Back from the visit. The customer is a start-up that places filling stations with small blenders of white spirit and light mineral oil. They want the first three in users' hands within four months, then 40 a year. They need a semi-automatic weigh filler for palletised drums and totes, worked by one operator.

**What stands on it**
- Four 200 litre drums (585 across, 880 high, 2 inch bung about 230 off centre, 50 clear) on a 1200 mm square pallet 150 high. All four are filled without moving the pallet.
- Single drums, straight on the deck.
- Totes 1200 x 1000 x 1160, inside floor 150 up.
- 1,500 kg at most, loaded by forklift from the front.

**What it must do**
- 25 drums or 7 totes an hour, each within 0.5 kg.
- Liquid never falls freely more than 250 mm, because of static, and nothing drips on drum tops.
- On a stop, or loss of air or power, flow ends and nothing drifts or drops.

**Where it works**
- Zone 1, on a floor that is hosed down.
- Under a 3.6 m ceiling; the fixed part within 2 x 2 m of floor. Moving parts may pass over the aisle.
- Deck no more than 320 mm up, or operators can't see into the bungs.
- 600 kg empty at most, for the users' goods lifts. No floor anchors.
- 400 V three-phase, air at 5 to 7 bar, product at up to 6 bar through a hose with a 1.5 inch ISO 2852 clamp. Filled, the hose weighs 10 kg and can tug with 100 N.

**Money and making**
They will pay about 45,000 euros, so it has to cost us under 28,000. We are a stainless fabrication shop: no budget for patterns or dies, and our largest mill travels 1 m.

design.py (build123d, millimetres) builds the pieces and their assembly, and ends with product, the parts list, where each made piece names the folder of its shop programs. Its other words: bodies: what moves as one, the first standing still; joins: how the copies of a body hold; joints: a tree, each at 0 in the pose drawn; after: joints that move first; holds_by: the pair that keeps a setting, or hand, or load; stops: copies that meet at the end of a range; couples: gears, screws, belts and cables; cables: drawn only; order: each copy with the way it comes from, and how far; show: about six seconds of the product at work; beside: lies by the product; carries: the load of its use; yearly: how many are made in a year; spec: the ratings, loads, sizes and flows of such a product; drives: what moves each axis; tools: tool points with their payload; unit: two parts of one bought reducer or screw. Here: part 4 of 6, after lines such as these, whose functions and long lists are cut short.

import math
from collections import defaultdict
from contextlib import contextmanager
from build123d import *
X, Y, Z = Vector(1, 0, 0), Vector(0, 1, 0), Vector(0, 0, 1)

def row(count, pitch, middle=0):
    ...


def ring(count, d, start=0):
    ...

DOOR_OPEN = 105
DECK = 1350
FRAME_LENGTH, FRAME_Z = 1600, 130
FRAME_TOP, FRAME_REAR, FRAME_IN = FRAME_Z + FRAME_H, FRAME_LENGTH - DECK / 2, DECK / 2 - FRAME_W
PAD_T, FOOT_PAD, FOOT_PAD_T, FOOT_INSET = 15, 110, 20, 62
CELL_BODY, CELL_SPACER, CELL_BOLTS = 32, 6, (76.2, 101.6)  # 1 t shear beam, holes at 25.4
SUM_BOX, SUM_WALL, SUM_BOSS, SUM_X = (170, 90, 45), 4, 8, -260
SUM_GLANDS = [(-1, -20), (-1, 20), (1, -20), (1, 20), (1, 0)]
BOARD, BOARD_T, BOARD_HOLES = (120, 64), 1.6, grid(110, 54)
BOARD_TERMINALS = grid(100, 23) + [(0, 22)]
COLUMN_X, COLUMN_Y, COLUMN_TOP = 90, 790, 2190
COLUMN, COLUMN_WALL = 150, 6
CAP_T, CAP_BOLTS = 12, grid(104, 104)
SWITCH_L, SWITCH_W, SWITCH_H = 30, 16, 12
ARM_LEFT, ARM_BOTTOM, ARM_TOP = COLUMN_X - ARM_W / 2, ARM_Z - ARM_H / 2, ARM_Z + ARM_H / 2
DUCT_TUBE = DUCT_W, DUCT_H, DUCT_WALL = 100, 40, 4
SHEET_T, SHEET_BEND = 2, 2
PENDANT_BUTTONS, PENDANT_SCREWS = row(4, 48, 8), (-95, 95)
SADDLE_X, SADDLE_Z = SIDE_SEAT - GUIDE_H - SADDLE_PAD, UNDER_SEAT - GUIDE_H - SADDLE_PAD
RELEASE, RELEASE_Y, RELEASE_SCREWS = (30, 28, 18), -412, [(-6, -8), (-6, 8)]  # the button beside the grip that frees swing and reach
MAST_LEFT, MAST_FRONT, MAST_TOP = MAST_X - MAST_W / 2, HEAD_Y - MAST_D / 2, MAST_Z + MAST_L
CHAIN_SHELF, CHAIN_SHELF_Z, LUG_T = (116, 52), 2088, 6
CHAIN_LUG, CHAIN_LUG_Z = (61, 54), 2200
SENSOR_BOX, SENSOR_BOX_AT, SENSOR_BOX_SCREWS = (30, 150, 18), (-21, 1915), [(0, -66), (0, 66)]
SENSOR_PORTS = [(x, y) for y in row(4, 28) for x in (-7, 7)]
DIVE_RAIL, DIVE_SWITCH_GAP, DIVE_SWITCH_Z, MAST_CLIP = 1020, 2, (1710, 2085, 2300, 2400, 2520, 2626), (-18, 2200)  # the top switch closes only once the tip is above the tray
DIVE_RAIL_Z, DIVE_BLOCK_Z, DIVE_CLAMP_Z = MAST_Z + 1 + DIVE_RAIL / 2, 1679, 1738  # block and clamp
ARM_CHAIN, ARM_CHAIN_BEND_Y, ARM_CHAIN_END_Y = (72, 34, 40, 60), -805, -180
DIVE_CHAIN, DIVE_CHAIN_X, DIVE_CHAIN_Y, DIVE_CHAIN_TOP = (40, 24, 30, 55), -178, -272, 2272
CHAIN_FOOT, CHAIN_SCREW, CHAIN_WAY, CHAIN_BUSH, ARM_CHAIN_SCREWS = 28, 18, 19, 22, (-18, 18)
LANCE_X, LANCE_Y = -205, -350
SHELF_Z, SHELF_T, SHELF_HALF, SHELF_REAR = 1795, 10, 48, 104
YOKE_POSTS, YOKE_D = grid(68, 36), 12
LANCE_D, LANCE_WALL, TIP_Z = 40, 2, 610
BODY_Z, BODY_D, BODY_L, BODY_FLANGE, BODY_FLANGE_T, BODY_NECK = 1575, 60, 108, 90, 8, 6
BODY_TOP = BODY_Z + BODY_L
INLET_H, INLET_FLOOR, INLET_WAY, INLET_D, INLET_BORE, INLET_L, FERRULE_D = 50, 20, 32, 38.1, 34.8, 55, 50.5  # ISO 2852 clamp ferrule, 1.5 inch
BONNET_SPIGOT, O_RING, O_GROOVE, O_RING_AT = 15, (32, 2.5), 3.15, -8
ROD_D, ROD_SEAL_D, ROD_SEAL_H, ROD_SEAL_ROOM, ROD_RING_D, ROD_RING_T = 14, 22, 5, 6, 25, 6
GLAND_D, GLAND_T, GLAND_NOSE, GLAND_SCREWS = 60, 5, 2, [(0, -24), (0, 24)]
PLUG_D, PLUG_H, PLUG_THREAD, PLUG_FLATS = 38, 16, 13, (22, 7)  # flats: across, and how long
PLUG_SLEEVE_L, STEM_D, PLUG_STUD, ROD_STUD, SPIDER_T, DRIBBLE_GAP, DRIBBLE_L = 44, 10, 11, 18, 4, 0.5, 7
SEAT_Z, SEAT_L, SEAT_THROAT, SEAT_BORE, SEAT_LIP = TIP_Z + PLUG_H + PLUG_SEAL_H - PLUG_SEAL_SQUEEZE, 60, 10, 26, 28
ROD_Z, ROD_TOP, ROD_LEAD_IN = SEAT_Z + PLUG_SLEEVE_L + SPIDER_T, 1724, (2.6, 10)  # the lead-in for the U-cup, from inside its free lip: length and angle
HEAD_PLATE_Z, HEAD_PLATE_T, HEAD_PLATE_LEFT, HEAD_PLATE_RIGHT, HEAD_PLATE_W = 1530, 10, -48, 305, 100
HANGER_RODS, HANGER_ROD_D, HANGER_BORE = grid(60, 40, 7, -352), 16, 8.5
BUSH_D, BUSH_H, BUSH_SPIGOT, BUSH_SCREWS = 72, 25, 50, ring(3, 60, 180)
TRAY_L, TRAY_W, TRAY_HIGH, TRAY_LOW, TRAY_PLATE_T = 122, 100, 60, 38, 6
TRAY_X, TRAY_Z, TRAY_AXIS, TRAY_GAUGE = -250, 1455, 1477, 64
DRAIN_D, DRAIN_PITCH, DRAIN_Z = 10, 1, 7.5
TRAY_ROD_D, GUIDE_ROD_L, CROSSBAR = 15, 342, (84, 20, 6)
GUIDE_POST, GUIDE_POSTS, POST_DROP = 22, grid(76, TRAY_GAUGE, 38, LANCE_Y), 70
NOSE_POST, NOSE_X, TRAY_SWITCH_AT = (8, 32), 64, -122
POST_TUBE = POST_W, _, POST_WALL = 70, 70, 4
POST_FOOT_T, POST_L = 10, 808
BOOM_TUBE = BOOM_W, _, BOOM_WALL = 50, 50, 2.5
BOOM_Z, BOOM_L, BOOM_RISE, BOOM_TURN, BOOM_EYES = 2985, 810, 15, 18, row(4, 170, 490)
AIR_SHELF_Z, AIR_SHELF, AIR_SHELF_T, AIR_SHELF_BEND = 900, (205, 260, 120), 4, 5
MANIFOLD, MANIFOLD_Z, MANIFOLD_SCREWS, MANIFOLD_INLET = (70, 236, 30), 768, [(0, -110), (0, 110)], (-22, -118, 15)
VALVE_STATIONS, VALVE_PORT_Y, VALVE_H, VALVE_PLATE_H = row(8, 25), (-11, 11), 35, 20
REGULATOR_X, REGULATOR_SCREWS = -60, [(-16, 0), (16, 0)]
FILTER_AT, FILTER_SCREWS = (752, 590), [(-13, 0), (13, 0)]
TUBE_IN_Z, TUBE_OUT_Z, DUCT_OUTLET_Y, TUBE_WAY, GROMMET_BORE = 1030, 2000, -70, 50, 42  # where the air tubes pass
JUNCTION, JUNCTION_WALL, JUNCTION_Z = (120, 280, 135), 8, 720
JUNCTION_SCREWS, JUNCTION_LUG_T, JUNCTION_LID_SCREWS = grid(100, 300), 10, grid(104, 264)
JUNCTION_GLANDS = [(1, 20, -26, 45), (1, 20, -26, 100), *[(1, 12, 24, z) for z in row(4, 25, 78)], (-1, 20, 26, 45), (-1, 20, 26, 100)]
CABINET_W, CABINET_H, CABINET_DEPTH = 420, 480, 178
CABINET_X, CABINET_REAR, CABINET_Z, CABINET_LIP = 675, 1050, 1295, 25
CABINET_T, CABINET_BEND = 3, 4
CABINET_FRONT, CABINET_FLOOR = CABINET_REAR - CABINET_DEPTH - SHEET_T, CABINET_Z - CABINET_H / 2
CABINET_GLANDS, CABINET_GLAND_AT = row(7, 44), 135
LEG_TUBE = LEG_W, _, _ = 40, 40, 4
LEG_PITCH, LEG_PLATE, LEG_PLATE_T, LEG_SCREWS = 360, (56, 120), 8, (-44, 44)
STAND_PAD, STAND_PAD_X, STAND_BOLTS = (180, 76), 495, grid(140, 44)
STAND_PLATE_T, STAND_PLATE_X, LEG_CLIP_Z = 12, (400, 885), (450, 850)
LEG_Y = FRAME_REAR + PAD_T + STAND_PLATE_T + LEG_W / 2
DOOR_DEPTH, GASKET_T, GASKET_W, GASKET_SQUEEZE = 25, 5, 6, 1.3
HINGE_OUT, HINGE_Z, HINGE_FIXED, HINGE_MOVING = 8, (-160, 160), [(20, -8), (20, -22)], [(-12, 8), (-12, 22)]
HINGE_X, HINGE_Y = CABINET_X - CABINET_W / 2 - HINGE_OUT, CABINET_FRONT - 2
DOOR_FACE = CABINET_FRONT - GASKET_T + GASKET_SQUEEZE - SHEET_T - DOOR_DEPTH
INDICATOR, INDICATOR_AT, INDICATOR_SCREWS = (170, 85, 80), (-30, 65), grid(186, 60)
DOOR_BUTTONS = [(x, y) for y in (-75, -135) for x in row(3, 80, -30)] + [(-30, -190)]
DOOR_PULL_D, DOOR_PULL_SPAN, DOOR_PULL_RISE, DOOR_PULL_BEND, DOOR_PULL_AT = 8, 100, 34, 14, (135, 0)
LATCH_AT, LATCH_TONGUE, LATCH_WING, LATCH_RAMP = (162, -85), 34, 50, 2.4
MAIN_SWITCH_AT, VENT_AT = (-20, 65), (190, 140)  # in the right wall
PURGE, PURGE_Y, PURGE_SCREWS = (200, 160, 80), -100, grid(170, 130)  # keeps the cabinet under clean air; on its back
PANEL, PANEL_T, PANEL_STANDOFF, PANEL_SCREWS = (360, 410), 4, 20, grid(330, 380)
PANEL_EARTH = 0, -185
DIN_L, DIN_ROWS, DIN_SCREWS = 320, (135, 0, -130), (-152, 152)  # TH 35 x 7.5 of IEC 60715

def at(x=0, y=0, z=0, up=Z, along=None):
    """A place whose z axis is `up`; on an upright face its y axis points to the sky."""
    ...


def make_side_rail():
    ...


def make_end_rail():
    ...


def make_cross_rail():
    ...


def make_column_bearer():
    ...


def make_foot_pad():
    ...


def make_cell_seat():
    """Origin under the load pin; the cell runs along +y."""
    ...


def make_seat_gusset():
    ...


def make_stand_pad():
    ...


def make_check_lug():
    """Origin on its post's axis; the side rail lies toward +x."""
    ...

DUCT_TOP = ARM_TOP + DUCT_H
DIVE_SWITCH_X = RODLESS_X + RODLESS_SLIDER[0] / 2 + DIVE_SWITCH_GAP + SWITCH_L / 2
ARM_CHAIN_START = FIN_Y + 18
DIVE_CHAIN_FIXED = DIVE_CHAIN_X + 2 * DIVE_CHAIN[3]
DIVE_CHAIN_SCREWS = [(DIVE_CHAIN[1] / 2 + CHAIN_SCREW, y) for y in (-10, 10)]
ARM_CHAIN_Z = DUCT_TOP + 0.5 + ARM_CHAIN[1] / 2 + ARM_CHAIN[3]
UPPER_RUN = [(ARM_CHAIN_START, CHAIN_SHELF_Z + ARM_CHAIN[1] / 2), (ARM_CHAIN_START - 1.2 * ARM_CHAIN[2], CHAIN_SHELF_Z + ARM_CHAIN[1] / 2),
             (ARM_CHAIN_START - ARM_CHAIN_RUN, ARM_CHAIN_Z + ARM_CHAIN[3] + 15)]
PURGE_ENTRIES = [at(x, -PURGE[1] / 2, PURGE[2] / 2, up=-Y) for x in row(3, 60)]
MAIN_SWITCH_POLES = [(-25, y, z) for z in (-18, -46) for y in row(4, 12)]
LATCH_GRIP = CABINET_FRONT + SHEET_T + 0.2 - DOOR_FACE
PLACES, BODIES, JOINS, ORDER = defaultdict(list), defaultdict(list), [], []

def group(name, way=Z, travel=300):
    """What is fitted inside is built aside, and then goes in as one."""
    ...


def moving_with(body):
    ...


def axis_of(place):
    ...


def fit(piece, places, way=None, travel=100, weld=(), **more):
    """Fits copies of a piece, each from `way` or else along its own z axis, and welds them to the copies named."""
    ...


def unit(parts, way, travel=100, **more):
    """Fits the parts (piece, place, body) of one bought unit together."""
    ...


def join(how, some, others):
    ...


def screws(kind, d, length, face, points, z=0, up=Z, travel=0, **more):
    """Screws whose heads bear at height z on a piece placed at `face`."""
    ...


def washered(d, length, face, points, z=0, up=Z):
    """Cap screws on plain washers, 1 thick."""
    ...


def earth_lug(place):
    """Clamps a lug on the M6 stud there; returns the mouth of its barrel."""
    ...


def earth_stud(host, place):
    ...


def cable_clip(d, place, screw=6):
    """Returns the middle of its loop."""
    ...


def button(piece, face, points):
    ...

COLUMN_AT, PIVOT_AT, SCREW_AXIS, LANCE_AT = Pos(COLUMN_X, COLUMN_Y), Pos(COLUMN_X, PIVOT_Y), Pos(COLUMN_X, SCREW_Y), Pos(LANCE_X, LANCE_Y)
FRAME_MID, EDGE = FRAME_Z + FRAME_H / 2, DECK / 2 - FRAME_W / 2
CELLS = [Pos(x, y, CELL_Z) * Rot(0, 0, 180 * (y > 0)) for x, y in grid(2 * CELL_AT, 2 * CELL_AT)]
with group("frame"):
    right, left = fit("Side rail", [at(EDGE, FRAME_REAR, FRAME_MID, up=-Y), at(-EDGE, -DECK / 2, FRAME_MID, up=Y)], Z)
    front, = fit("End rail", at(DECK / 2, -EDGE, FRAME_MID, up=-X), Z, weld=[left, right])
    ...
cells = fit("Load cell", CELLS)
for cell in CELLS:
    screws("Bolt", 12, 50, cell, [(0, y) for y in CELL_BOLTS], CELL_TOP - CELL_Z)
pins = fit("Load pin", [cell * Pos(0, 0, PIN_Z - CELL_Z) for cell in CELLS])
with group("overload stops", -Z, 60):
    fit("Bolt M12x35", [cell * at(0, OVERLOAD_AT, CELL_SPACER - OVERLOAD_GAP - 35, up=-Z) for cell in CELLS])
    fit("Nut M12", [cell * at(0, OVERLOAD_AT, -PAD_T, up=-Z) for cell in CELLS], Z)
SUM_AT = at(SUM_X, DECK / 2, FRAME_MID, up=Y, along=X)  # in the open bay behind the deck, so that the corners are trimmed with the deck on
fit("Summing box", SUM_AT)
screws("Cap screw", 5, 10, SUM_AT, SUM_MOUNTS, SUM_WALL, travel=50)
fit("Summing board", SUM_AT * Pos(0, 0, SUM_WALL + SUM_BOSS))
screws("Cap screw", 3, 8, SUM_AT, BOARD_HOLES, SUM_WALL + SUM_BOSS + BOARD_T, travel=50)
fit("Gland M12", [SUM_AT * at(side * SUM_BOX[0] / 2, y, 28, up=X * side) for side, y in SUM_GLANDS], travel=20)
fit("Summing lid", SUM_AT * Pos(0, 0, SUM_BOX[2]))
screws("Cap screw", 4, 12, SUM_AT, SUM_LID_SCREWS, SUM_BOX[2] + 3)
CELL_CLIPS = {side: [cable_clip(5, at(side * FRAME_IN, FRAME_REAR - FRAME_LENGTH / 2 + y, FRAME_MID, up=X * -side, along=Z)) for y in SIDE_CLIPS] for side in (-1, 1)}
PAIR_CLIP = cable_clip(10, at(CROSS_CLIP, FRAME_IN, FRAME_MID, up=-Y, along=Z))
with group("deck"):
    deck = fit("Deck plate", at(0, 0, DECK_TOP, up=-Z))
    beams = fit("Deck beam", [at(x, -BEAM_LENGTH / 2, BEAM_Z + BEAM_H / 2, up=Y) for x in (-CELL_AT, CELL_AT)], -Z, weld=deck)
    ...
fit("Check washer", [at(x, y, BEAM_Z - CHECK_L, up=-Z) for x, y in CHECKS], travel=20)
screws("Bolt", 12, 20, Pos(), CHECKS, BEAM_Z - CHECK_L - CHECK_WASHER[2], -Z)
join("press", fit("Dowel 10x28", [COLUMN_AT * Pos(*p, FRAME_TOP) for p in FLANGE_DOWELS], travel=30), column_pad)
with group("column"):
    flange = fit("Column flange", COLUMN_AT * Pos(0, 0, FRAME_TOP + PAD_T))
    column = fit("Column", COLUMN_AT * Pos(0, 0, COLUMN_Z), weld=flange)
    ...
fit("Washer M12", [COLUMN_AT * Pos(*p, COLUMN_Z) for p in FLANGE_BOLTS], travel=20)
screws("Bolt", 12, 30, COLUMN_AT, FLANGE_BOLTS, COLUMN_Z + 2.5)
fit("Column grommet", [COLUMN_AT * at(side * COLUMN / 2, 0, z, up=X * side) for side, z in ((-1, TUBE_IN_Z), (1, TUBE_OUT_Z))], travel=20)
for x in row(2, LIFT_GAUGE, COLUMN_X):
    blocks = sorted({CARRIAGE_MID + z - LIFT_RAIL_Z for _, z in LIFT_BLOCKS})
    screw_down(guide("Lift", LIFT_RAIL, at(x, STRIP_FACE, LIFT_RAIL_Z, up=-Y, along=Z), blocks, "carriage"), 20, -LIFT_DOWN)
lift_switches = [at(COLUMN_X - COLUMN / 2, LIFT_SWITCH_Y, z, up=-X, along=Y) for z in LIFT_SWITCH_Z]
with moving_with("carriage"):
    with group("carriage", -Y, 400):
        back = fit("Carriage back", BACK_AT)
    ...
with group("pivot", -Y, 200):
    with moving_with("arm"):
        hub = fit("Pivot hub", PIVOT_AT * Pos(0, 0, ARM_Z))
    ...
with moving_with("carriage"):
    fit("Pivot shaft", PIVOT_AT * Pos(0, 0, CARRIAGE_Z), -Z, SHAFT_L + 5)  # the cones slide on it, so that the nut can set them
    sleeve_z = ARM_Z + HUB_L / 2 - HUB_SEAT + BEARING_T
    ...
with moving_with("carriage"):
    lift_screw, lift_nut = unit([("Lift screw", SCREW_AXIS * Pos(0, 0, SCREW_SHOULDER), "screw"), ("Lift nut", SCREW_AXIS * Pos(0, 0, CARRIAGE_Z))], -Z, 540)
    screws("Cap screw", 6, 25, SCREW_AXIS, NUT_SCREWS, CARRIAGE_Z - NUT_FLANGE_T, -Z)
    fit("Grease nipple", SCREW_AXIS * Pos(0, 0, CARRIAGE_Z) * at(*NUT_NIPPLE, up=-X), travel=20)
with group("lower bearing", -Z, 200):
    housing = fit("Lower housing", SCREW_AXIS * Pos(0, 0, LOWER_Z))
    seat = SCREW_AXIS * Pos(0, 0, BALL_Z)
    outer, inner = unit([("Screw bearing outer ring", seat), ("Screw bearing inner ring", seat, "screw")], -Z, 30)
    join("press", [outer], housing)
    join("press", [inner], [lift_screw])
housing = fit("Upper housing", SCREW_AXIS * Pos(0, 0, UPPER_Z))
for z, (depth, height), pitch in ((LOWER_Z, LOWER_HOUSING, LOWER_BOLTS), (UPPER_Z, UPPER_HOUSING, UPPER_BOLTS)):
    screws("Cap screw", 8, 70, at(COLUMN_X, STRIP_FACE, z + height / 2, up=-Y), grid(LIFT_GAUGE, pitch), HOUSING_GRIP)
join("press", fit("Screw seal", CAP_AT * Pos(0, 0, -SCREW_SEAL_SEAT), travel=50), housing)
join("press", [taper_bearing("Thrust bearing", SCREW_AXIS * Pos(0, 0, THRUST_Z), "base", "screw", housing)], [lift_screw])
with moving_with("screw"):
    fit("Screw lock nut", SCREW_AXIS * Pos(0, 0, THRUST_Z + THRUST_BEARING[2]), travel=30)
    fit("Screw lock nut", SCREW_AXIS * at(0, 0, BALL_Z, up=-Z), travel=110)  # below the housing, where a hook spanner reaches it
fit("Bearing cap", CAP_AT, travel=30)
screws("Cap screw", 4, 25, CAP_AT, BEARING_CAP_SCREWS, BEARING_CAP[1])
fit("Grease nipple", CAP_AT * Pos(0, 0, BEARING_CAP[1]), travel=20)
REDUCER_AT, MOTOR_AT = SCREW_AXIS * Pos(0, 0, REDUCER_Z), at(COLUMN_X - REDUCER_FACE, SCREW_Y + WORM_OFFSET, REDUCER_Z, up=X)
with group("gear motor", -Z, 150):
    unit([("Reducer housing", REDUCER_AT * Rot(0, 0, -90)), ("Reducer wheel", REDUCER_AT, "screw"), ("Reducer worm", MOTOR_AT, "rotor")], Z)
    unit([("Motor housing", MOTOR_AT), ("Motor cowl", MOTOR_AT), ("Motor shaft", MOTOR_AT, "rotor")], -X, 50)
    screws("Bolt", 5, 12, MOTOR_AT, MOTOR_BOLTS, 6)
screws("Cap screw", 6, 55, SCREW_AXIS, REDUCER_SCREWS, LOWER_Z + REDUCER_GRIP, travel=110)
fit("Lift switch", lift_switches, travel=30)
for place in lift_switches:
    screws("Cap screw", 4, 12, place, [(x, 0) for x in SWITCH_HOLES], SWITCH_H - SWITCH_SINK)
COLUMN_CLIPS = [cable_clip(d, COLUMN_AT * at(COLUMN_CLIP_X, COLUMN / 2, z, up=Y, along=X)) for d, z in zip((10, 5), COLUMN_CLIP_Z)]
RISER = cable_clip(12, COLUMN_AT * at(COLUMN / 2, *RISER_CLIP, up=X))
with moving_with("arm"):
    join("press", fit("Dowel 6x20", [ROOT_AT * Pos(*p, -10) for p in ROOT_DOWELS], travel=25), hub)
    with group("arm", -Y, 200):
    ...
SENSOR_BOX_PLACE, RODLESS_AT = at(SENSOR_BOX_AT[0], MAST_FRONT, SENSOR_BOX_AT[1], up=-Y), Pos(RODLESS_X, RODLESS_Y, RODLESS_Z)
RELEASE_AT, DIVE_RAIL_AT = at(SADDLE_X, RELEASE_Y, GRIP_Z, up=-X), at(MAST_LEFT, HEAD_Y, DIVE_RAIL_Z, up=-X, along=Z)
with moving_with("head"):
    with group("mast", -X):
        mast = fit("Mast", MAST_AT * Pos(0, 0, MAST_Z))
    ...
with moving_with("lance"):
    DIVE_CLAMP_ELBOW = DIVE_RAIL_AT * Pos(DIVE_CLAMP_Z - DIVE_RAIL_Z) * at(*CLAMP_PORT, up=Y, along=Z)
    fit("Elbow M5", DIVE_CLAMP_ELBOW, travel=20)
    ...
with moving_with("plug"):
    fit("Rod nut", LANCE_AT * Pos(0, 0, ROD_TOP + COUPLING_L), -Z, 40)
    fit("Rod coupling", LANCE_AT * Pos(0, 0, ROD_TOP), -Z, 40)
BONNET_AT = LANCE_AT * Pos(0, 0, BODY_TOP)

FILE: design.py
with moving_with("lance"):
    with group("lance", -Z, 60):
        body = fit("Valve body", LANCE_AT * Pos(0, 0, BODY_Z))
        tube = fit("Lance tube", LANCE_AT * Pos(0, 0, SEAT_Z + SEAT_L), -Z, weld=body)
        fit("Valve seat", LANCE_AT * Pos(0, 0, SEAT_Z), -Z, weld=tube)
        fit("Inlet ferrule", LANCE_AT * at(0, -INLET_FLOOR, BODY_Z + INLET_H, up=-Y), weld=body)
        with moving_with("plug"):
            with group("rod", Z, BODY_TOP - TIP_Z):
                fit("Plug sleeve", LANCE_AT * Pos(0, 0, SEAT_Z))
                fit("Spider", LANCE_AT * Pos(0, 0, ROD_Z - SPIDER_T))
                fit("Valve rod", LANCE_AT * Pos(0, 0, ROD_Z))
            with group("plug", -Z, 30):
                fit("Valve plug", LANCE_AT * Pos(0, 0, TIP_Z))
                fit("Plug seal", LANCE_AT * Pos(0, 0, TIP_Z + PLUG_H))
        with group("bonnet", Z, 70):
            fit("Bonnet", BONNET_AT)
            fit("O-ring", BONNET_AT * Pos(0, 0, O_RING_AT), -Z, 20)
            fit("Rod seal", BONNET_AT * at(up=-Z), Z, 30)
            fit("Rod guide", BONNET_AT, travel=30)
            fit("Gland ring", gland := BONNET_AT * Pos(0, 0, ROD_RING_T + GLAND_NOSE), travel=30)
            screws("Cap screw", 4, 12, gland, GLAND_SCREWS, GLAND_T)
    screws("Cap screw", 6, 30, BONNET_AT, YOKE_POSTS, -BODY_FLANGE_T, -Z, 140)

# The lance guide and A6, the drip tray
HEAD_PLATE_AT, TRAY_CYLINDER_AT, ROD_ENDS = LANCE_AT * Pos(0, 0, HEAD_PLATE_Z), at(NOSE_X, LANCE_Y, TRAY_AXIS, up=X), [(y, 0) for y in row(2, TRAY_GAUGE)]
TRAY_RODS_AT, CROSSBAR_AT = (at(x, LANCE_Y, TRAY_AXIS, up=X) for x in (TRAY_X, TRAY_X + GUIDE_ROD_L))
with moving_with("head"):
    with group("head plate", -Z, 1000):
        head_plate = fit("Head plate", HEAD_PLATE_AT)
        fit("Nose post", at(NOSE_X, LANCE_Y, HEAD_PLATE_Z, up=X), -Z, weld=head_plate)
        fit("Lance guide", HEAD_PLATE_AT * Pos(0, 0, HEAD_PLATE_T))
        washered(5, 35, HEAD_PLATE_AT, BUSH_SCREWS, HEAD_PLATE_T + BUSH_H)
        unit([("Tray cylinder", TRAY_CYLINDER_AT), ("Tray piston", TRAY_CYLINDER_AT, "tray"), ("Tray switch", TRAY_CYLINDER_AT * Pos(0, 0, TRAY_SWITCH_AT))], -X, 50)
        fit("Nose nut", TRAY_CYLINDER_AT * Pos(0, 0, NOSE_POST[0]), travel=40)
        TRAY_ELBOWS = [TRAY_CYLINDER_AT * at(0, 10, z, up=Y, along=X) for z in (-6, -146)]
        fit("Elbow M5", TRAY_ELBOWS, travel=10)
        fit("Guide post", [Pos(*p, HEAD_PLATE_Z) for p in GUIDE_POSTS], -Z)
        screws("Cap screw", 6, 25, Pos(), GUIDE_POSTS, HEAD_PLATE_Z + HEAD_PLATE_T)
        fit("Hanger rod", [Pos(*p, HEAD_PLATE_Z + HEAD_PLATE_T) for p in HANGER_RODS], travel=30)
    screws("Cap screw", 8, 110, Pos(), HANGER_RODS, HEAD_PLATE_Z, -Z, 220)
with moving_with("tray"):
    with group("tray", -X, 400):
        trough = fit("Drip tray", Pos(TRAY_X - TRAY_PLATE_T - TRAY_L / 2, LANCE_Y, TRAY_Z))
        tray_plate = fit("Tray plate", at(TRAY_X - TRAY_PLATE_T, LANCE_Y, TRAY_Z, up=X), weld=trough)
        fit("Tray end", at(TRAY_X - TRAY_PLATE_T - TRAY_L, LANCE_Y, TRAY_Z, up=-X), weld=trough)
        fit("Guide rod", [TRAY_RODS_AT * Pos(*p) for p in ROD_ENDS], weld=tray_plate)
        fit("Drain plug", at(TRAY_X, LANCE_Y, TRAY_Z + DRAIN_Z, up=X), travel=20)
    fit("Thin nut M6", CROSSBAR_AT * Pos(0, 0, -3), travel=20)
    fit("Crossbar", CROSSBAR_AT, travel=20)
    screws("Bolt", 6, 16, CROSSBAR_AT, ROD_ENDS, CROSSBAR[2])
    fit("Thin nut M6", CROSSBAR_AT * Pos(0, 0, CROSSBAR[2]), travel=20)

# The energy chains: each bend is a body that goes half as far as the chain's moving end
DIVE_CHAIN_ENDS = LUG_AT, Pos(DIVE_CHAIN_X, DIVE_CHAIN_Y, SHELF_Z + SHELF_T) * Rot(0, 0, 180)

unit([("Arm chain bracket", at(COLUMN_X, ARM_CHAIN_END_Y, DUCT_TOP, up=X), "arm"), ("Arm chain bend", at(COLUMN_X, ARM_CHAIN_BEND_Y, ARM_CHAIN_Z, up=X, along=Z), "arm chain"),
      ("Arm chain", at(COLUMN_X, *UPPER_RUN[0], up=X), "head")], Z, 150)
for body, y, z, travel in (("arm", ARM_CHAIN_END_Y, DUCT_TOP, 150), ("head", ARM_CHAIN_START, CHAIN_SHELF_Z, 50)):
    with moving_with(body):
        screws("Cap screw", 4, 8, Pos(COLUMN_X, y + CHAIN_SCREW), [(x, 0) for x in ARM_CHAIN_SCREWS], z + 3, travel=travel)
unit([("Dive chain bracket", DIVE_CHAIN_ENDS[0] * at(up=-Y), "head"), ("Dive chain", at(DIVE_CHAIN_X + DIVE_CHAIN[3], DIVE_CHAIN_Y, DIVE_CHAIN_TOP, up=-Y), "dive chain"),
      ("Dive chain bracket", DIVE_CHAIN_ENDS[1] * at(up=-Y), "lance")], Z, 40)
for body, end, length in zip(("head", "lance"), DIVE_CHAIN_ENDS, (8, 10)):
    with moving_with(body):
        screws("Cap screw", 5, length, end, DIVE_CHAIN_SCREWS, 3)

# The hose boom
POST_Z = COLUMN_TOP + CAP_T + POST_FOOT_T
BOOM_AT = COLUMN_AT * Pos(0, -POST_W / 2, BOOM_Z) * Rot(0, 0, BOOM_TURN) * Rot(-BOOM_RISE, 0, 0) * at(up=-Y)
with group("boom"):
    foot = fit("Post foot", COLUMN_AT * Pos(0, 0, POST_Z - POST_FOOT_T))
    post = fit("Post", COLUMN_AT * Pos(0, 0, POST_Z), weld=foot)
    boom = fit("Boom", BOOM_AT * Pos(0, 0, -BOOM_W), -Y, weld=post)
    fit("Hose eye", [BOOM_AT * at(0, -BOOM_W / 2, z, up=-Y) for z in BOOM_EYES], travel=20, weld=boom)
    join("press", fit("Tube plug", BOOM_AT * Pos(0, 0, BOOM_L), travel=30), boom)
    join("press", fit("Post plug", COLUMN_AT * Pos(0, 0, POST_Z + POST_L), travel=30), post)
screws("Bolt", 10, 20, COLUMN_AT, CAP_BOLTS, POST_Z)

# Air gear on the column's left, the junction box on its right
LEFT_FACE = COLUMN_X - COLUMN / 2
MANIFOLD_AT, REGULATOR_AT = at(LEFT_FACE - AIR_SHELF_T, COLUMN_Y, MANIFOLD_Z, up=-X), Pos(REGULATOR_X, COLUMN_Y, AIR_SHELF_Z)
# From the bottom up. The tray's and the dive's valves have two outlets, two coils and a plate under them; "clamp" frees the dive, and "brake" both swing and reach.
STATIONS = {use: MANIFOLD_AT * Pos(0, y, MANIFOLD[2]) for use, y in zip(("plant", "dribble", "full", "shut", "tray", "clamp", "brake", "dive"), VALVE_STATIONS)}
VALVE_PLATES = {"tray": "Throttle plate", "dive": "Regulator plate"}
VALVE_KINDS = {"tray": "Double valve", "dive": "Double valve", "brake": "Brake valve"}
VALVES = {use: place * Pos(0, 0, VALVE_PLATE_H * (use in VALVE_PLATES)) for use, place in STATIONS.items()}
FILTER_PLACE, JUNCTION_AT = at(LEFT_FACE, *FILTER_AT, up=-X), at(COLUMN_X + COLUMN / 2, COLUMN_Y, JUNCTION_Z, up=X)
with group("air shelf", -X):
    fit("Air shelf", at(LEFT_FACE, COLUMN_Y, AIR_SHELF_Z - AIR_SHELF[1] / 2, up=-X))
    fit("Regulator", REGULATOR_AT)
    screws("Cap screw", 5, 10, REGULATOR_AT, REGULATOR_SCREWS, -AIR_SHELF_T, -Z)
unit([("Manifold", MANIFOLD_AT), *[(piece, place) for use, place in VALVES.items() for piece in (VALVE_KINDS.get(use, "Air valve"), "Valve coil")],
      *[part for use, piece in VALVE_PLATES.items() for part in ((piece, STATIONS[use]), ("Valve coil", VALVES[use] * Rot(0, 0, 180)))]], -X, 250)
screws("Cap screw", 6, 40, MANIFOLD_AT, MANIFOLD_SCREWS, MANIFOLD[2])
fit("Air filter", FILTER_PLACE)
screws("Cap screw", 5, 45, FILTER_PLACE, FILTER_SCREWS, 40)
fit("Junction box", JUNCTION_AT)
screws("Cap screw", 6, 16, JUNCTION_AT, JUNCTION_SCREWS, JUNCTION_LUG_T)
JUNCTION_ENTRIES = [JUNCTION_AT * at(x, side * JUNCTION[1] / 2, z, up=Y * side) for side, _, x, z in JUNCTION_GLANDS]
for (_, d, _, _), place in zip(JUNCTION_GLANDS, JUNCTION_ENTRIES):
    fit(f"Gland M{d}", place, travel=15)
fit("Junction lid", JUNCTION_AT * Pos(0, 0, JUNCTION[2]))
screws("Cap screw", 6, 20, JUNCTION_AT, JUNCTION_LID_SCREWS, JUNCTION[2] + 8)

# The control cabinet on its stand
STAND_AT, CABINET_AT = at(CABINET_X, FRAME_REAR + PAD_T + STAND_PLATE_T, FRAME_MID, up=-Y), at(CABINET_X, CABINET_REAR, CABINET_Z, up=-Y)
PANEL_AT = CABINET_AT * Pos(0, 0, CABINET_T + 1 + PANEL_STANDOFF + PANEL_T)
HINGES = [Pos(HINGE_X, HINGE_Y, CABINET_Z + z) for z in HINGE_Z]
OPENED = Pos(HINGE_X, HINGE_Y) * Rot(0, 0, -DOOR_OPEN) * Pos(-HINGE_X, -HINGE_Y)
DOOR_AT = OPENED * at(CABINET_X, DOOR_FACE, CABINET_Z, up=-Y)
LATCH_PLACE = DOOR_AT * Pos(*LATCH_AT)
# piece: DIN rail, places along it, and its width, height, depth, terminals a row and tiers. The barrier stands 50 from all other terminals.
DIN_UNITS = {"Motor breaker": (0, [-123], (45, 90, 75, 3, 1)), "Supply breaker": (0, [-81], (36, 82, 72, 2, 1)), "Power supply": (0, [-33], (54, 90, 60, 4, 1)),
             "Contactor": (0, [20, 66, 121], (45, 70, 78, 6, 1)), "Contactor interlock": (0, [93.5], (10, 70, 70, 0, 0)),
             "PLC": (1, [-60], (160, 90, 75, 24, 1)), "Safety relay": (1, [50], (45, 99, 80, 8, 1)),
             "Cell barrier": (2, [-125], (35, 100, 72, 7, 1)), "Terminal row": (2, [48], (208, 70, 56, 40, 2))}
PURGE_AT, VENT_PLACE = CABINET_AT * Pos(0, PURGE_Y) * Rot(0, 180, 0), CABINET_AT * at(CABINET_W / 2, *VENT_AT, up=X)
with group("stand", Y):
    stand = fit("Stand plate", STAND_AT)
    for x in row(2, LEG_PITCH, CABINET_X):
        leg = fit("Stand leg", Pos(x, LEG_Y, FRAME_Z), Y, weld=stand)
        fit("Leg plate", Pos(x, LEG_Y, CABINET_FLOOR - LEG_PLATE_T), weld=leg)
screws("Bolt", 10, 25, STAND_AT * Pos(STAND_PAD_X - CABINET_X), STAND_BOLTS, 0, -Z)
LEG_CLIPS = [[cable_clip(22, at(x, LEG_Y + LEG_W / 2, z, up=Y)) for z in LEG_CLIP_Z] for x in row(2, LEG_PITCH, CABINET_X)]
LEG_SIDE_CLIPS = [[cable_clip(6, at(x + LEG_W / 2, LEG_Y, z + LEG_W, up=X)) for z in LEG_CLIP_Z] for x in row(2, LEG_PITCH, CABINET_X)]
with group("cabinet"):
    cabinet = fit("Cabinet", CABINET_AT)
    fit("Weld stud", [CABINET_AT * Pos(*p, CABINET_T) for p in PANEL_SCREWS], travel=200, weld=cabinet)
    CABINET_EARTH = earth_stud(cabinet, CABINET_AT * at(CABINET_T - CABINET_W / 2, -200, 110, up=X))
    frame = fit("Door frame", CABINET_AT * Pos(0, 0, CABINET_DEPTH), weld=cabinet)
    join("glue", fit("Door gasket", CABINET_AT * Pos(0, 0, CABINET_DEPTH + SHEET_T)), frame)
    fit("Standoff", [CABINET_AT * Pos(*p, CABINET_T + 1) for p in PANEL_SCREWS], travel=200)
    CABINET_ENTRIES = [CABINET_AT * at(x, -CABINET_H / 2, CABINET_GLAND_AT, up=-Y) for x in CABINET_GLANDS]
    fit("Gland M20", CABINET_ENTRIES, travel=15)
    fit("Purge vent", VENT_PLACE, travel=15)
    fit("Gland nut", [place * at(0, 0, -CABINET_T, up=-Z) for place in (*CABINET_ENTRIES, VENT_PLACE)], travel=15)
    fit("Purge unit", PURGE_AT, travel=30)
    screws("Cap screw", 6, 12, PURGE_AT, PURGE_SCREWS, -CABINET_T, -Z, 200)
for x in row(2, LEG_PITCH, CABINET_X):
    screws("Bolt", 8, 12, Pos(x, LEG_Y), [(0, y) for y in LEG_SCREWS], CABINET_FLOOR + CABINET_T, travel=45)
with group("panel", -Y):
    fit("Mounting panel", PANEL_AT * Pos(0, 0, -PANEL_T))
    din_rails = fit("DIN rail", [PANEL_AT * Pos(0, y) for y in DIN_ROWS])
    screws("Button screw", 4, 6, PANEL_AT, [(x, y) for x in DIN_SCREWS for y in DIN_ROWS], 1)
    for piece, (k, spots, _) in DIN_UNITS.items():
        join("snap", fit(piece, [PANEL_AT * Pos(x, DIN_ROWS[k]) for x in spots]), [din_rails[k]])
    screws("Button screw", 6, 16, PANEL_AT, [PANEL_EARTH], -PANEL_T, -Z)
    PANEL_LUG = earth_lug(PANEL_AT * Pos(*PANEL_EARTH))
screws("Cap screw", 6, 10, PANEL_AT, PANEL_SCREWS)
MAIN_SWITCH = CABINET_AT * at(CABINET_W / 2 - CABINET_T, *MAIN_SWITCH_AT, up=X, along=-Z)
fit("Main switch knob", MAIN_SWITCH * Pos(0, 0, CABINET_T), travel=30)
fit("Main switch", MAIN_SWITCH, -X, path=[list(X * -30), list(Y * -200)])
for hinge in HINGES:
    unit([("Fixed hinge", hinge), ("Moving hinge", OPENED * hinge, "door")], -X, 40)
    screws("Cap screw", 4, 10, hinge, [(HINGE_OUT + CABINET_T, u, v) for u, v in HINGE_FIXED], up=X)
with moving_with("door"):
    with group("door", Plane(DOOR_AT).x_dir):
        door = fit("Door", DOOR_AT * Rot(0, 180, 0))
        DOOR_EARTH = earth_stud(door, DOOR_AT * at(-158, -150, -SHEET_T, up=-Z, along=Y))
        fit("Door frame", DOOR_AT * at(0, 0, -DOOR_DEPTH, up=-Z), weld=door)
        fit("Indicator", DOOR_AT * Pos(*INDICATOR_AT), travel=120)
        screws("Cap screw", 4, 8, DOOR_AT * Pos(*INDICATOR_AT), INDICATOR_SCREWS, -SHEET_T, -Z)
        fit("Door pull", DOOR_AT * Pos(*DOOR_PULL_AT))
        screws("Cap screw", 4, 8, DOOR_AT * Pos(*DOOR_PULL_AT), [(0, y) for y in row(2, DOOR_PULL_SPAN)], -SHEET_T, -Z)
        for piece, point in zip(("Black button", "Black button", "Black button", "Green button", "Stop button", "Black button", "Green button"), DOOR_BUTTONS):
            button(piece, DOOR_AT, [point])
        unit([("Latch barrel", LATCH_PLACE), ("Latch spindle", LATCH_PLACE, "latch")], axis_of(DOOR_AT), 50)
        fit("Gland nut", LATCH_PLACE * at(0, 0, -SHEET_T, up=-Z), travel=40)
        with moving_with("latch"):
            fit("Latch tongue", LATCH_PLACE * Pos(0, 0, -LATCH_GRIP - 3), -axis_of(DOOR_AT), 20)
            screws("Button screw", 5, 8, LATCH_PLACE, [(0, 0)], -LATCH_GRIP - 3, -Z)
    for hinge in HINGES:
        screws("Cap screw", 4, 8, OPENED * hinge, [(HINGE_OUT + SHEET_T, u, v) for u, v in HINGE_MOVING], up=X, path=[list(Plane(DOOR_AT).x_dir * 34), list(axis_of(DOOR_AT) * -120)])

# The clamp that earths the drum lies on the floor
EARTH_CLAMP_AT = Pos(-520, 690) * Rot(0, 0, 70)
fit("Earth clamp", EARTH_CLAMP_AT)


def copies(name, piece):
    return [place * piece for place in PLACES[name]]


# ---------------------------------------------------------------- cables and air tubes

CABLES = []
AIR, BLACK, EARTH = "#5d9be0 plastic", "black rubber", "#6f8f2f plastic"
TUBE_D, LANE = 6, 6.2
HANK = sorted(ring(10, 21) + ring(3, 7.4))  # thirteen lanes, from left to right in the arm's clip
LOOMS, LOOM_Y, RISER_X = (200, 68, -72), CABINET_REAR - 100, CABINET_X - 172


def cable(d, finish, *way, bend=120):
    """A cable along corner points, which it rounds; a name says which body carries the points after it."""
    bodies, points, body = [], [], "base"
    for item in way:
        if isinstance(item, str):
            body = item
        elif not points or (Vector(item) - points[-1]).length > 0.1:
            bodies.append(body)
            points.append(Vector(item))
    runs = [b - a for a, b in zip(points, points[1:])]
    cut = [0] + [bend * math.tan(math.radians(a.get_angle(b)) / 2) for a, b in zip(runs, runs[1:])] + [0]
    room = [min(1, 0.98 * run.length / (a + b + 0.01)) for run, a, b in zip(runs, cut, cut[1:])]
    through = [(bodies[0], points[0], runs[0])]
    for k in range(1, len(runs)):
        back = cut[k] * min(room[k - 1], room[k])
        through += [(bodies[k], points[k] + run.normalized() * side * back, run) for side, run in ((-1, runs[k - 1]), (1, runs[k]))][back < 0.5:]
    through.append((bodies[-1], points[-1], runs[-1]))
    CABLES.append({"d": d, "finish": finish, "through": [[body, [round(v, 2) for v in p], [round(v, 4) for v in run.normalized()]] for body, p, run in through]})


def beside(offset, *way):
    """A lane of a bundle that follows the way, `offset` from its middle at the start."""
    points = [Vector(item) for item in way if not isinstance(item, str)]
    runs = [(b - a).normalized() for a, b in zip(points, points[1:])]
    lane = [points[0] + offset]
    for point, a, b in zip(points[1:], runs, runs[1:] + runs[-1:]):
        offset -= a * (offset.dot(a + b) / a.dot(a + b))
        lane.append(point + offset)
    return [item if isinstance(item, str) else lane.pop(0) for item in way]


def out_of(place, *heights):
    """Points on the z axis of a port, gland or terminal."""
    return [(place * Pos(0, 0, z)).position for z in heights]


def into(elbow, stub=50):
    return [(elbow * Pos(x, 0, 14)).position for x in (stub, 8)]


def from_junction(gland, stub):
    """From the junction box's terminals out through one of its glands."""
    inside = out_of(gland, -35)[0]
    terminals = COLUMN_X + COLUMN / 2 + JUNCTION_WALL + 29, COLUMN_Y + (inside.Y - COLUMN_Y) / 2, JUNCTION_Z + (inside.Z - JUNCTION_Z) * (300 - inside.X) / 150
    return [terminals, (terminals[0] + 30, *terminals[1:]), inside, *out_of(gland, stub)]


def onto_board(gland, terminal):
    """In through a gland of the summing box, to a terminal block of the board."""
    x, y = BOARD_TERMINALS[terminal]
    mouth = SUM_AT * at(x, y, SUM_WALL + SUM_BOSS + BOARD_T + 3.5, up=X * math.copysign(1, x) if x else Y)
    over = [] if x else [(SUM_AT * Pos(*p)).position for p in ((40, 0, 38), (8, 36, 34))]
    return [*out_of(gland, -14), *over, *out_of(mouth, 14, 5)]


def past(clip, way, dx=0, dy=0, dz=0):
    """Straight through a clip."""
    return [clip + Vector(dx, dy, dz) + way * 25 * side for side in (-1, 1)]


def lug(mouth):
    return out_of(mouth, -7, 25)


def outlet(use, which=1):
    return VALVES[use] * Pos(VALVE_PORT_Y[which], 0, VALVE_H + 7)


# The hank rises in the column and hangs in a loop for the lift, behind the arm's sweep; between its clips on carriage and arm it arches over the pivot
HANK_LEAN = Plane(CARRIAGE_CLIP_AT).y_dir
HANK_WAY = [(-70, 850, 1045), (-25, COLUMN_Y, TUBE_IN_Z), (COLUMN_X, COLUMN_Y, TUBE_IN_Z), (COLUMN_X, COLUMN_Y, TUBE_OUT_Z), (245, COLUMN_Y, TUBE_OUT_Z), (245, COLUMN_Y, 1800),
            (255, 820, 1600), (205, 700, 1600), *(CARRIAGE_CLIP + HANK_LEAN * s for s in (-170, -10, 10, 130)), (100, 465, 2065), *(ROOT_CLIP + Y * s for s in (62, 10, -8))]


def in_the_hank(lane, joins=0, leaves=None):
    """One lane, from and to the corners at which it joins and leaves the hank."""
    u, v = HANK[lane]
    corners = beside(X * u + Z * v, *HANK_WAY[::-1])[::-1]
    return [item for pair in list(zip(["base"] * 6 + ["carriage"] * 6 + ["arm"] * 4, corners))[joins:leaves] for item in pair]


def through_arm(lane):
    """One of eleven lanes, in two rows through the duct and its energy chain to the head."""
    duct, low, high, tip = ARM_TOP + DUCT_H / 2, ARM_CHAIN_Z - ARM_CHAIN[3], ARM_CHAIN_Z + ARM_CHAIN[3], ARM_CHAIN_BEND_Y - ARM_CHAIN[3] + 2
    way = ["arm", (385, duct), (DUCT_OUTLET_Y + 14, duct), (DUCT_OUTLET_Y - 16, low + 1), (ARM_CHAIN_END_Y, low + 1), "arm chain", (tip, low + 1), (tip, high - 1),
           "head", *UPPER_RUN[:0:-1], (-250, UPPER_RUN[0][1])]
    return beside(X * (lane - 5) * LANE / 2 + Z * 2.7 * (-1) ** lane, *[item if isinstance(item, str) else (COLUMN_X, *item) for item in way])


def from_valve(lane, port):
    """From a valve round the shelf, toward the column."""
    bow = port.position
    return [bow, (-220 + 5 * lane, bow.Y, bow.Z), (-195 + 5 * lane, 885, 779 + 11 * lane), (-175 + 5 * lane, 885, 940)]


def over_the_lance(lane):
    """One of five lanes through the dive chain and the lance's shelf."""
    y, top = DIVE_CHAIN_Y, DIVE_CHAIN_TOP + DIVE_CHAIN[3] - 1
    return beside(X * (1.5, -3.9)[lane % 2] + Y * (2 - lane) * LANE / 2, (DIVE_CHAIN_FIXED, y, 2130), (DIVE_CHAIN_FIXED, y, CHAIN_LUG_Z - 10), "dive chain", (DIVE_CHAIN_FIXED, y, top),
                  (DIVE_CHAIN_X, y, top), "lance", (DIVE_CHAIN_X, y, SHELF_Z - 2), (DIVE_CHAIN_X, y, DIVE_CLAMP_Z))


def round_the_mast(x):
    """Back under the chain's shelf to the mast's front."""
    return [(x, -255, 2040), (x - 12, -400, 2040)]


# Air: one tube for each port
for lane, (port, ends) in enumerate((
        *[(outlet(use), [*over_the_lance(lane), (-295, DIVE_CHAIN_Y + LANE * (lane - 2), DIVE_CLAMP_Z), (-295, DIVE_CHAIN_Y + LANE * lane, elbow.position.Z), *into(elbow, 60)])
          for lane, use, elbow in zip((1, 2, 3), ("shut", "full", "dribble"), VALVE_ELBOWS)],
        (outlet("clamp"), [*over_the_lance(4), *into(DIVE_CLAMP_ELBOW, 28)]),
        (outlet("tray", 0), [(-20, -262, 2060), (-30, -264, 1600), *into(TRAY_ELBOWS[1], 76)]),
        (outlet("tray"), [(-10, -262, 2060), (-10, -264, 1600), *into(TRAY_ELBOWS[0], 76)]),
        (outlet("brake", 0), [(0, -262, 2060), (0, -262, 1670), (152, -255, 1670), *into(CLAMP_ELBOW, 75)]),
        (outlet("dive", 0), [(-32, -268, 2060), (-45, -268, 1700), *into(DIVE_ELBOWS[0], 135)]),
        (outlet("dive"), [*round_the_mast(102), (5, -390, 2060), *past(UPPER_CLIP, Z, 0, -2.9), (-5, -385, 2480), (-32, -465, 2580), *into(DIVE_ELBOWS[1], 68)])), 1):
    cable(TUBE_D, AIR, *from_valve(lane, port), *in_the_hank(lane), *through_arm(lane), *ends, bend=60)
cable(TUBE_D, AIR, *from_valve(10, outlet("brake")), *in_the_hank(11, 0, -3), (130, 460, 1870), (132, 372, 1720), *into(BRAKE_ELBOW, 60), bend=60)
cable(TUBE_D, AIR, *out_of(outlet("plant"), 0, 50), (-60, 880, 570), (62, 950, 500), (62, 950, 3), (62, 1050, 3), bend=40)
cable(8, AIR, *out_of(FILTER_PLACE * at(20, 9, 26, up=X), -6, 35), (-50, 697, 560), (-50, 880, 545), (70, 950, 480), (70, 950, 4), (70, 1050, 4), bend=40)
cable(8, AIR, *out_of(FILTER_PLACE * at(-20, 9, 26, up=-X), -6, 25), (-45, 830, 599), (-50, 885, 660), (-60, 885, 924), *out_of(REGULATOR_AT * at(0, 25, 24, up=Y), -10))
cable(8, AIR, *out_of(REGULATOR_AT * at(-25, 0, 24, up=-X), -10, 60), (-120, 900, 924), (-100, 890, 620), *out_of(MANIFOLD_AT * at(*MANIFOLD_INLET, up=-Y), 35, -10))

# Static: a wire from the column to the lance, past the bearings, and the drum's clamp, whose lead is coiled and stretches to 3 m
cable(4, EARTH, *lug(BOND_START), *in_the_hank(0, 5), *through_arm(0), *over_the_lance(0), *lug(BOND_END)[::-1], bend=60)
cable(3, "#9fb8d0 plastic", *lug(DRUM_EARTH), (-560, 800, 60), (-580, 850, 2), (-490, 830, 2), *out_of(EARTH_CLAMP_AT * at(55, 16, 9, up=X), 40, -3), bend=40)

for (width, height, _, _), across, runs in (
        (ARM_CHAIN, X, [("arm", (COLUMN_X, ARM_CHAIN_END_Y, ARM_CHAIN_Z - ARM_CHAIN[3]), "arm chain", (COLUMN_X, ARM_CHAIN_BEND_Y, ARM_CHAIN_Z - ARM_CHAIN[3])),
                        ("head", (COLUMN_X, *UPPER_RUN[-1]), "arm chain", (COLUMN_X, ARM_CHAIN_BEND_Y, ARM_CHAIN_Z + ARM_CHAIN[3]))]),
        (DIVE_CHAIN, Y, [(body, end.position + Z * 4, "dive chain", (end.position.X, DIVE_CHAIN_Y, DIVE_CHAIN_TOP)) for body, end in zip(("head", "lance"), DIVE_CHAIN_ENDS)])):
    d = round(0.28 * height)
    for run in runs:
        for u, v in [(u, v) for u in row(2, width - d) for v in row(3, d)]:
            cable(d, BLACK, *beside(across * u + across.cross(Vector(run[3]) - Vector(run[1])).normalized() * v, *run))

# From the junction box to valves, switches, motor, pendant and head
TO_VALVES, TO_MOTOR, *TO_SWITCHES, TO_HEAD, TO_PENDANT, FROM_POWER, FROM_CONTROL = JUNCTION_ENTRIES
cable(8, BLACK, *from_junction(TO_VALVES, 75), (170, 695, 925), (20, 695, 880), *out_of(VALVES["plant"] * at(76, 0, 17, up=X), 60, -2))
cable(4, BLACK, *out_of(VALVES["brake"] * Pos(61, 0, VALVE_H + 22), -2, 25), (-100, 700, 908), *out_of(REGULATOR_AT * at(-18, -25, 8, up=-Y), 55, -2))
for k, switch in enumerate(lift_switches):
    clips = [point for clip, dx in zip(COLUMN_CLIPS[:k + 1], (4.2 * k - 2.1, 0)) for point in past(clip, Z, dx)]
    cable(4, BLACK, *from_junction(TO_SWITCHES[k], 70), (180, 885 + 5 * k, 1020), *clips, (9, 882, switch.position.Z - 50), *out_of(switch * at(SWITCH_L / 2, 0, SWITCH_H / 2, up=X), 35, -1), bend=40)
cable(10, BLACK, *from_junction(TO_MOTOR, 70), (225, 680, 1090), (-60, 680, 1090), (-60, 790, 1140), *out_of(MOTOR_AT * at(40, 72, -83, up=X), 70, -2), bend=60)
RISERS = [[*from_junction(entry, 120), (RISER.X, RISER.Y + y, 1250), *past(RISER, Z, 0, y), (RISER.X, RISER.Y + y, 1965), (235, 765 + y, 1965)] for entry, y in ((TO_HEAD, 3), (TO_PENDANT, -3))]
cable(6, BLACK, *RISERS[0], *in_the_hank(10, 5), *through_arm(10), *round_the_mast(110),
      (SENSOR_BOX_AT[0] + 5, MAST_FRONT - 10, 2040), *out_of(SENSOR_BOX_PLACE * at(5, SENSOR_BOX[1] / 2, 10, up=Y), -2), bend=60)
CONTACTS = [BUTTON_FACE * at(0, y, -SHEET_T - 48, up=-Z) for y in PENDANT_BUTTONS]
ALONG_GUARD = [point for clip in GUARD_CLIPS[::-1] for point in past(clip, -Y)]
cable(6, BLACK, *RISERS[1], *in_the_hank(12, 5, -3), ALONG_GUARD[0] + Y * 130, *ALONG_GUARD, ALONG_GUARD[-1] - Y * 35, (170, -850, 2055), (290, -850, 2020), *out_of(PENDANT_GLAND_AT, 190, -20), bend=60)
for contacts in CONTACTS:
    cable(2, "red plastic", "arm", *out_of(PENDANT_GLAND_AT, -20), (95, -815, 1835), *out_of(contacts * Pos(8, 0), 15, -1))

# Switches of the head
PORTS = [SENSOR_BOX_PLACE * Pos(*p, SENSOR_BOX[2] + 4) for p in SENSOR_PORTS]
for k, (z, port) in enumerate(zip(DIVE_SWITCH_Z, PORTS[1:])):
    lead = DIVE_SWITCH_X + SWITCH_L / 2 - 1, MAST_FRONT - SWITCH_H / 2, z
    x, y = SADDLE_X - 5 - 3.6 * (k // 2), MAST_FRONT - 14 - 4 * (k % 2)
    clip = past(UPPER_CLIP, -Z, *ring(8, 8.2, 22.5)[k - 2]) if z > MAST_CLIP[1] else []
    cable(3.5, "grey plastic", "head", lead, (x, lead[1], z), *clip, (x, y, 1810 if k == 0 else 2065), (x, y - 40, port.position.Z + (25 if k else -25)), *out_of(port, 35, -6))
cable(3.5, "grey plastic", "head", *out_of(TRAY_CYLINDER_AT * Pos(0, -13, TRAY_SWITCH_AT), 11, 30), (-25, -420, 1460), (-20, -445, 1600), (-20, -435, 1780), *out_of(PORTS[0], 45, -6))
cable(3.5, "grey plastic", "head", *out_of(RELEASE_AT * at(-RELEASE[0] / 2, 0, RELEASE[2] / 2, up=-X), -1, 16), (2, -415, 1880), *out_of(PORTS[-1], 55, -6))

# The scale: each cell to the summing board
SUM_ENTRIES = [SUM_AT * at(side * SUM_BOX[0] / 2, y, 28, up=X * side) for side, y in SUM_GLANDS]
for k, (cell, entry) in enumerate(zip(CELLS, SUM_ENTRIES)):
    side, front, lane = math.copysign(1, cell.position.X), cell.position.Y < 0, 5.2 * (k % 2 - 0.5)
    lead = out_of(cell * at(0, 117, CELL_SPACER + CELL_BODY / 2, up=Y), -1, 45)
    rail = [*past(CELL_CLIPS[side][0], Y), CELL_CLIPS[side][1] - Y * 25, CELL_CLIPS[side][1] + Y * 45] if front else []
    across = past(PAIR_CLIP, -X, 0, 0, lane) if side > 0 else []
    gland = out_of(entry, 60) + onto_board(entry, k)
    under = [(gland[0].X + lane, y, FRAME_Z - 7) for y in (FRAME_IN - 25, DECK / 2 + 15)]
    cable(5, BLACK, *lead, *rail, (side * 480, 400 + lane, 165 + lane), *across, *under, *gland, bend=40)


# The cabinet
def terminal(piece, pole, side, which=0):
    """The mouth of a terminal on the upper (1) or lower (-1) side; a second tier counts on from the first."""
    k, spots, (width, height, depth, poles, _) = DIN_UNITS[piece]
    inset, z = ((7, 0.7 * depth), (21, depth))[pole // poles]
    return PANEL_AT * Pos(spots[which] + row(poles, width / poles)[pole % poles], DIN_ROWS[k] + side * (height / 2 - inset), z)


def strip(pole):
    return terminal("Terminal row", pole, 1)


def wire(colour, a, b, d=2.5):
    """From one terminal to another, along the looms that run between the rows and up their left."""
    lane, ends = len(CABLES) % 9, []
    for place in (a, b):
        x, _, z = place.position
        loom = min((CABINET_Z + height for height in LOOMS), key=lambda height: abs(height - z)) + 2.6 * (lane % 3 - 1)
        ends.append([*out_of(place, -3), (x, LOOM_Y - 2.6 * (lane // 3), z), (x, LOOM_Y - 2.6 * (lane // 3), loom)])
    (_, y, low), (_, _, high) = ends[0][-1], ends[1][-1]
    riser = [(RISER_X + 2.6 * (lane % 3), y, z) for z in (low, high)] if low != high else []
    cable(d, colour + " plastic", *ends[0], *riser, *ends[1][::-1], bend=10)


def up_the_leg(leg, spot, gland, pole):
    """Through the leg's two clips and a gland, to the lower row of terminals."""
    low, high = (clip + Vector(spot) for clip in LEG_CLIPS[leg])
    entry = CABINET_ENTRIES[gland]
    level = 985 + 2 * min(spot[1], 0)  # what lies nearest the leg turns off lowest
    behind = [(entry.position.X, LEG_Y + LEG_W / 2, level)] if leg else []
    return [low - Z * 40, high + Z * 40, (high.X, high.Y, level), *behind, *out_of(entry, CABINET_FLOOR - level, 20, -50), *out_of(terminal("Terminal row", pole, -1), 50, -1)]


def to_the_leg(k):
    return [(430, LEG_Y + 40, 250 + 14 * k), (LEG_CLIPS[0][0].X, LEG_Y + 36, 265 + 14 * k)]

# The scale's screened cable, with its sense pair, meets no other circuit: it has its own way, clips and gland, and ends on the barrier
SCALE_CLIPS, PURGE_CLIPS = ([point for clip in clips for point in past(clip, Z)] for clips in LEG_SIDE_CLIPS)
cable(6, "blue plastic", *onto_board(SUM_ENTRIES[4], 4)[::-1], *out_of(SUM_ENTRIES[4], 110), (-40, 745, 115), (380, 745, 115), (480, 800, 260), SCALE_CLIPS[0] - Z * 140, *SCALE_CLIPS,
      *out_of(CABINET_ENTRIES[0], 70, -30), *out_of(terminal("Cell barrier", 2, -1), 35, -1), bend=60)

# The terminal strip: 10 coils, 2 of the sensors' supply, 5 of the lift's limits, 4 of the stop buttons, 1 reset, 2 of the pump, 22 inputs, 3 of the motor, 4 of the mains and 6 earths.
COILS, FIELD_24V, TO_LIMITS, FROM_LIMITS, STOPS, RESET, PUMP, MOTOR_POLES, MAINS, INPUTS = 0, 10, 12, 15, 17, 21, 22, 31, 35, 40
for k, (d, entry, spot, pole) in enumerate(((12, FROM_CONTROL, (-4.9, 0), COILS + 4), (10, FROM_POWER, (5.9, 0), MOTOR_POLES)), 1):
    cable(d, BLACK, *from_junction(entry, 190 + 15 * k), (250, 900, 250 + 14 * k), *to_the_leg(k), *up_the_leg(0, spot, k + 1, pole), bend=70)
cable(6, EARTH, *lug(COLUMN_EARTH), (140, 935, 300), *to_the_leg(3), *up_the_leg(0, (1, -7.8), 1, 27), bend=40)
FLOOR_RUN = LEG_CLIPS[1][0]
cable(6, EARTH, *lug(FRAME_EARTH), (690, 915, 245), (760, LEG_Y + 40, 255), (FLOOR_RUN.X - 5, FLOOR_RUN.Y, 290), *up_the_leg(1, (-6, -4), 4, 28), bend=40)
cable(8, BLACK, (FLOOR_RUN.X - 6, FLOOR_RUN.Y + 70, 4), (FLOOR_RUN.X - 6, FLOOR_RUN.Y + 5, 4), *up_the_leg(1, (-4, 5), 5, PUMP), bend=40)

# The mains reach the cabinet through the purge unit, which has an air line of its own
MAINS_IN, PURGE_AIR, MAINS_OUT = (PURGE_AT * entry * Pos(0, 0, 24) for entry in PURGE_ENTRIES)
cable(12, BLACK, (FLOOR_RUN.X + 7, FLOOR_RUN.Y + 70, 6), (FLOOR_RUN.X + 7, FLOOR_RUN.Y, 6), *[point for clip in LEG_CLIPS[1] for point in past(clip, Z, 4.8)], *out_of(MAINS_IN, 90, -2), bend=60)
cable(12, BLACK, *out_of(MAINS_OUT, -2, 150), *out_of(CABINET_ENTRIES[6], 115, -50), *out_of(terminal("Terminal row", MAINS + 1, -1), 50, -1), bend=60)
cable(TUBE_D, AIR, (900, FLOOR_RUN.Y + 70, 3), (900, PURGE_CLIPS[0].Y, 3), PURGE_CLIPS[0] - Z * 200, *PURGE_CLIPS, PURGE_CLIPS[-1] + Z * 50, (890, 1060, 990), *out_of(PURGE_AIR, 70, -2), bend=40)

# Power: main switch, motor breaker, line contactor (0) and the reversing pair (1 up, 2 down)
SWITCH_POLES = [MAIN_SWITCH * at(*p, up=-X) for p in MAIN_SWITCH_POLES]
for pole, colour in enumerate(("brown", "black", "grey", "blue")):
    wire(colour, strip(MAINS + pole), SWITCH_POLES[pole])
for pole, colour in enumerate(("brown", "black", "grey")):
    wire(colour, SWITCH_POLES[4 + pole], terminal("Motor breaker", pole, -1))
    wire(colour, terminal("Motor breaker", pole, 1), terminal("Contactor", pole, 1))
    for which, phase in ((1, pole), (2, 2 - pole)):
        wire(colour, terminal("Contactor", pole, -1), terminal("Contactor", phase, 1, which))
        wire(colour, terminal("Contactor", pole, -1, which), strip(MOTOR_POLES + pole))
for pole, colour in enumerate(("brown", "blue")):
    wire(colour, SWITCH_POLES[4 + 3 * pole], terminal("Supply breaker", pole, -1))
    wire(colour, terminal("Supply breaker", pole, 1), terminal("Power supply", pole, 1))
    for user in (terminal("PLC", pole, 1), terminal("Safety relay", pole, 1), strip(FIELD_24V + pole)):
        wire(("red", "blue")[pole], terminal("Power supply", pole, -1), user, 2)
wire("green", strip(39), terminal("Power supply", 3, 1))
for pole, way in ((39, lug(PANEL_LUG)), (30, [*lug(CABINET_EARTH), (520, 915, 1095)]), (29, ["door", *lug(DOOR_EARTH), (480, 800, 1120), "base", (530, 860, 1100), (560, 925, 1100)])):
    cable(3.5, EARTH, *way, *out_of(terminal("Terminal row", pole, -1), 60, -1), bend=20)

# The safety relay: above, two stop channels and the loop through each contactor's break contact and the reset button; below, four contacts
BREAK, FEEDBACK, COIL = 3, 4, 5  # a contactor's terminals beside its three phases
for k in range(4):
    wire("yellow", terminal("Safety relay", 2 + k, 1), strip(STOPS + k), 2)
loop = [terminal("Safety relay", 6, 1), *[terminal("Contactor", FEEDBACK, side, which) for which in range(3) for side in (1, -1)], strip(RESET), strip(RESET + INPUTS), terminal("Safety relay", 7, 1)]
for a, b in zip(loop[::2], loop[1::2]):
    wire("yellow", a, b, 2)
for pole, ends in enumerate(([terminal("Power supply", 3, -1)], [terminal("Contactor", COIL, -1, which) for which in range(3)],  # the coils' return
                             [terminal("Power supply", 2, -1)], [terminal("PLC", 2, 1)],  # the 24 V of all the PLC's outputs
                             [terminal("PLC", 3, 1)], [strip(PUMP)], [terminal("PLC", 0, -1)], [terminal("PLC", 1, -1)])):  # the pump's release; a signal to the PLC
    for end in ends:
        wire("red", terminal("Safety relay", pole, -1), end, 2)

# Each way of the lift runs from the PLC through its limit switch (down, also through the indicator's touch contact) and the other way's break contact to its coil
wire("red", terminal("PLC", 4, 1), terminal("Contactor", COIL, 1), 2)
for k, (own, other) in enumerate(((1, 2), (2, 1))):
    wire("red", terminal("PLC", 5 + k, 1), strip(TO_LIMITS + k), 2)
    wire("red", strip(FROM_LIMITS + k), terminal("Contactor", BREAK, -1, other), 2)
    wire("red", terminal("Contactor", BREAK, 1, other), terminal("Contactor", COIL, 1, own), 2)
wire("blue", terminal("PLC", 7, 1), strip(PUMP + 1), 2)
for k in range(10):
    wire("orange", terminal("PLC", 14 + k, 1), strip(COILS + k), 2)
for k in range(11):
    wire("white", terminal("PLC", 2 + 2 * k, -1), strip(INPUTS + 2 * k), 2)
INDICATOR_REAR = DOOR_AT * at(*INDICATOR_AT, -INDICATOR[2], up=-Z)
DOOR_LOOM, *DOOR_CONTACTS = [DOOR_AT * at(*p, -SHEET_T - 48, up=-Z) for p in DOOR_BUTTONS]
cable(6, "blue plastic", *out_of(terminal("Cell barrier", 2, 1), -1, 55), (520, 840, 1250), "door", *out_of(INDICATOR_REAR * Pos(-50), 60, -1), bend=40)
cable(8, BLACK, *out_of(terminal("Terminal row", INPUTS, -1), -1, 50), (545, 860, 1130), "door", *out_of(DOOR_LOOM, 40, -1), bend=40)
for end in [INDICATOR_REAR * Pos(-20, 25), *DOOR_CONTACTS]:
    cable(2.5, "red plastic", "door", *out_of(DOOR_LOOM * Pos(0, -12), -1, 45), *out_of(end, 25, -1), bend=15)


if __name__ == "__main__":
    assembly = Compound(children=[
        *copies("Side rail", make_side_rail()),  # Side rail
        *copies("End rail", make_end_rail()),  # End rail
        *copies("Cross rail", make_cross_rail()),  # Cross rail
        *copies("Column bearer", make_column_bearer()),  # Column bearer
        *copies("Foot pad", make_foot_pad()),  # Foot pad
        *copies("Cell seat", make_cell_seat()),  # Cell seat
        *copies("Seat gusset", make_seat_gusset()),  # Seat gusset
        *copies("Check lug", make_check_lug()),  # Check lug
        *copies("Stand pad", make_stand_pad()),  # Stand pad
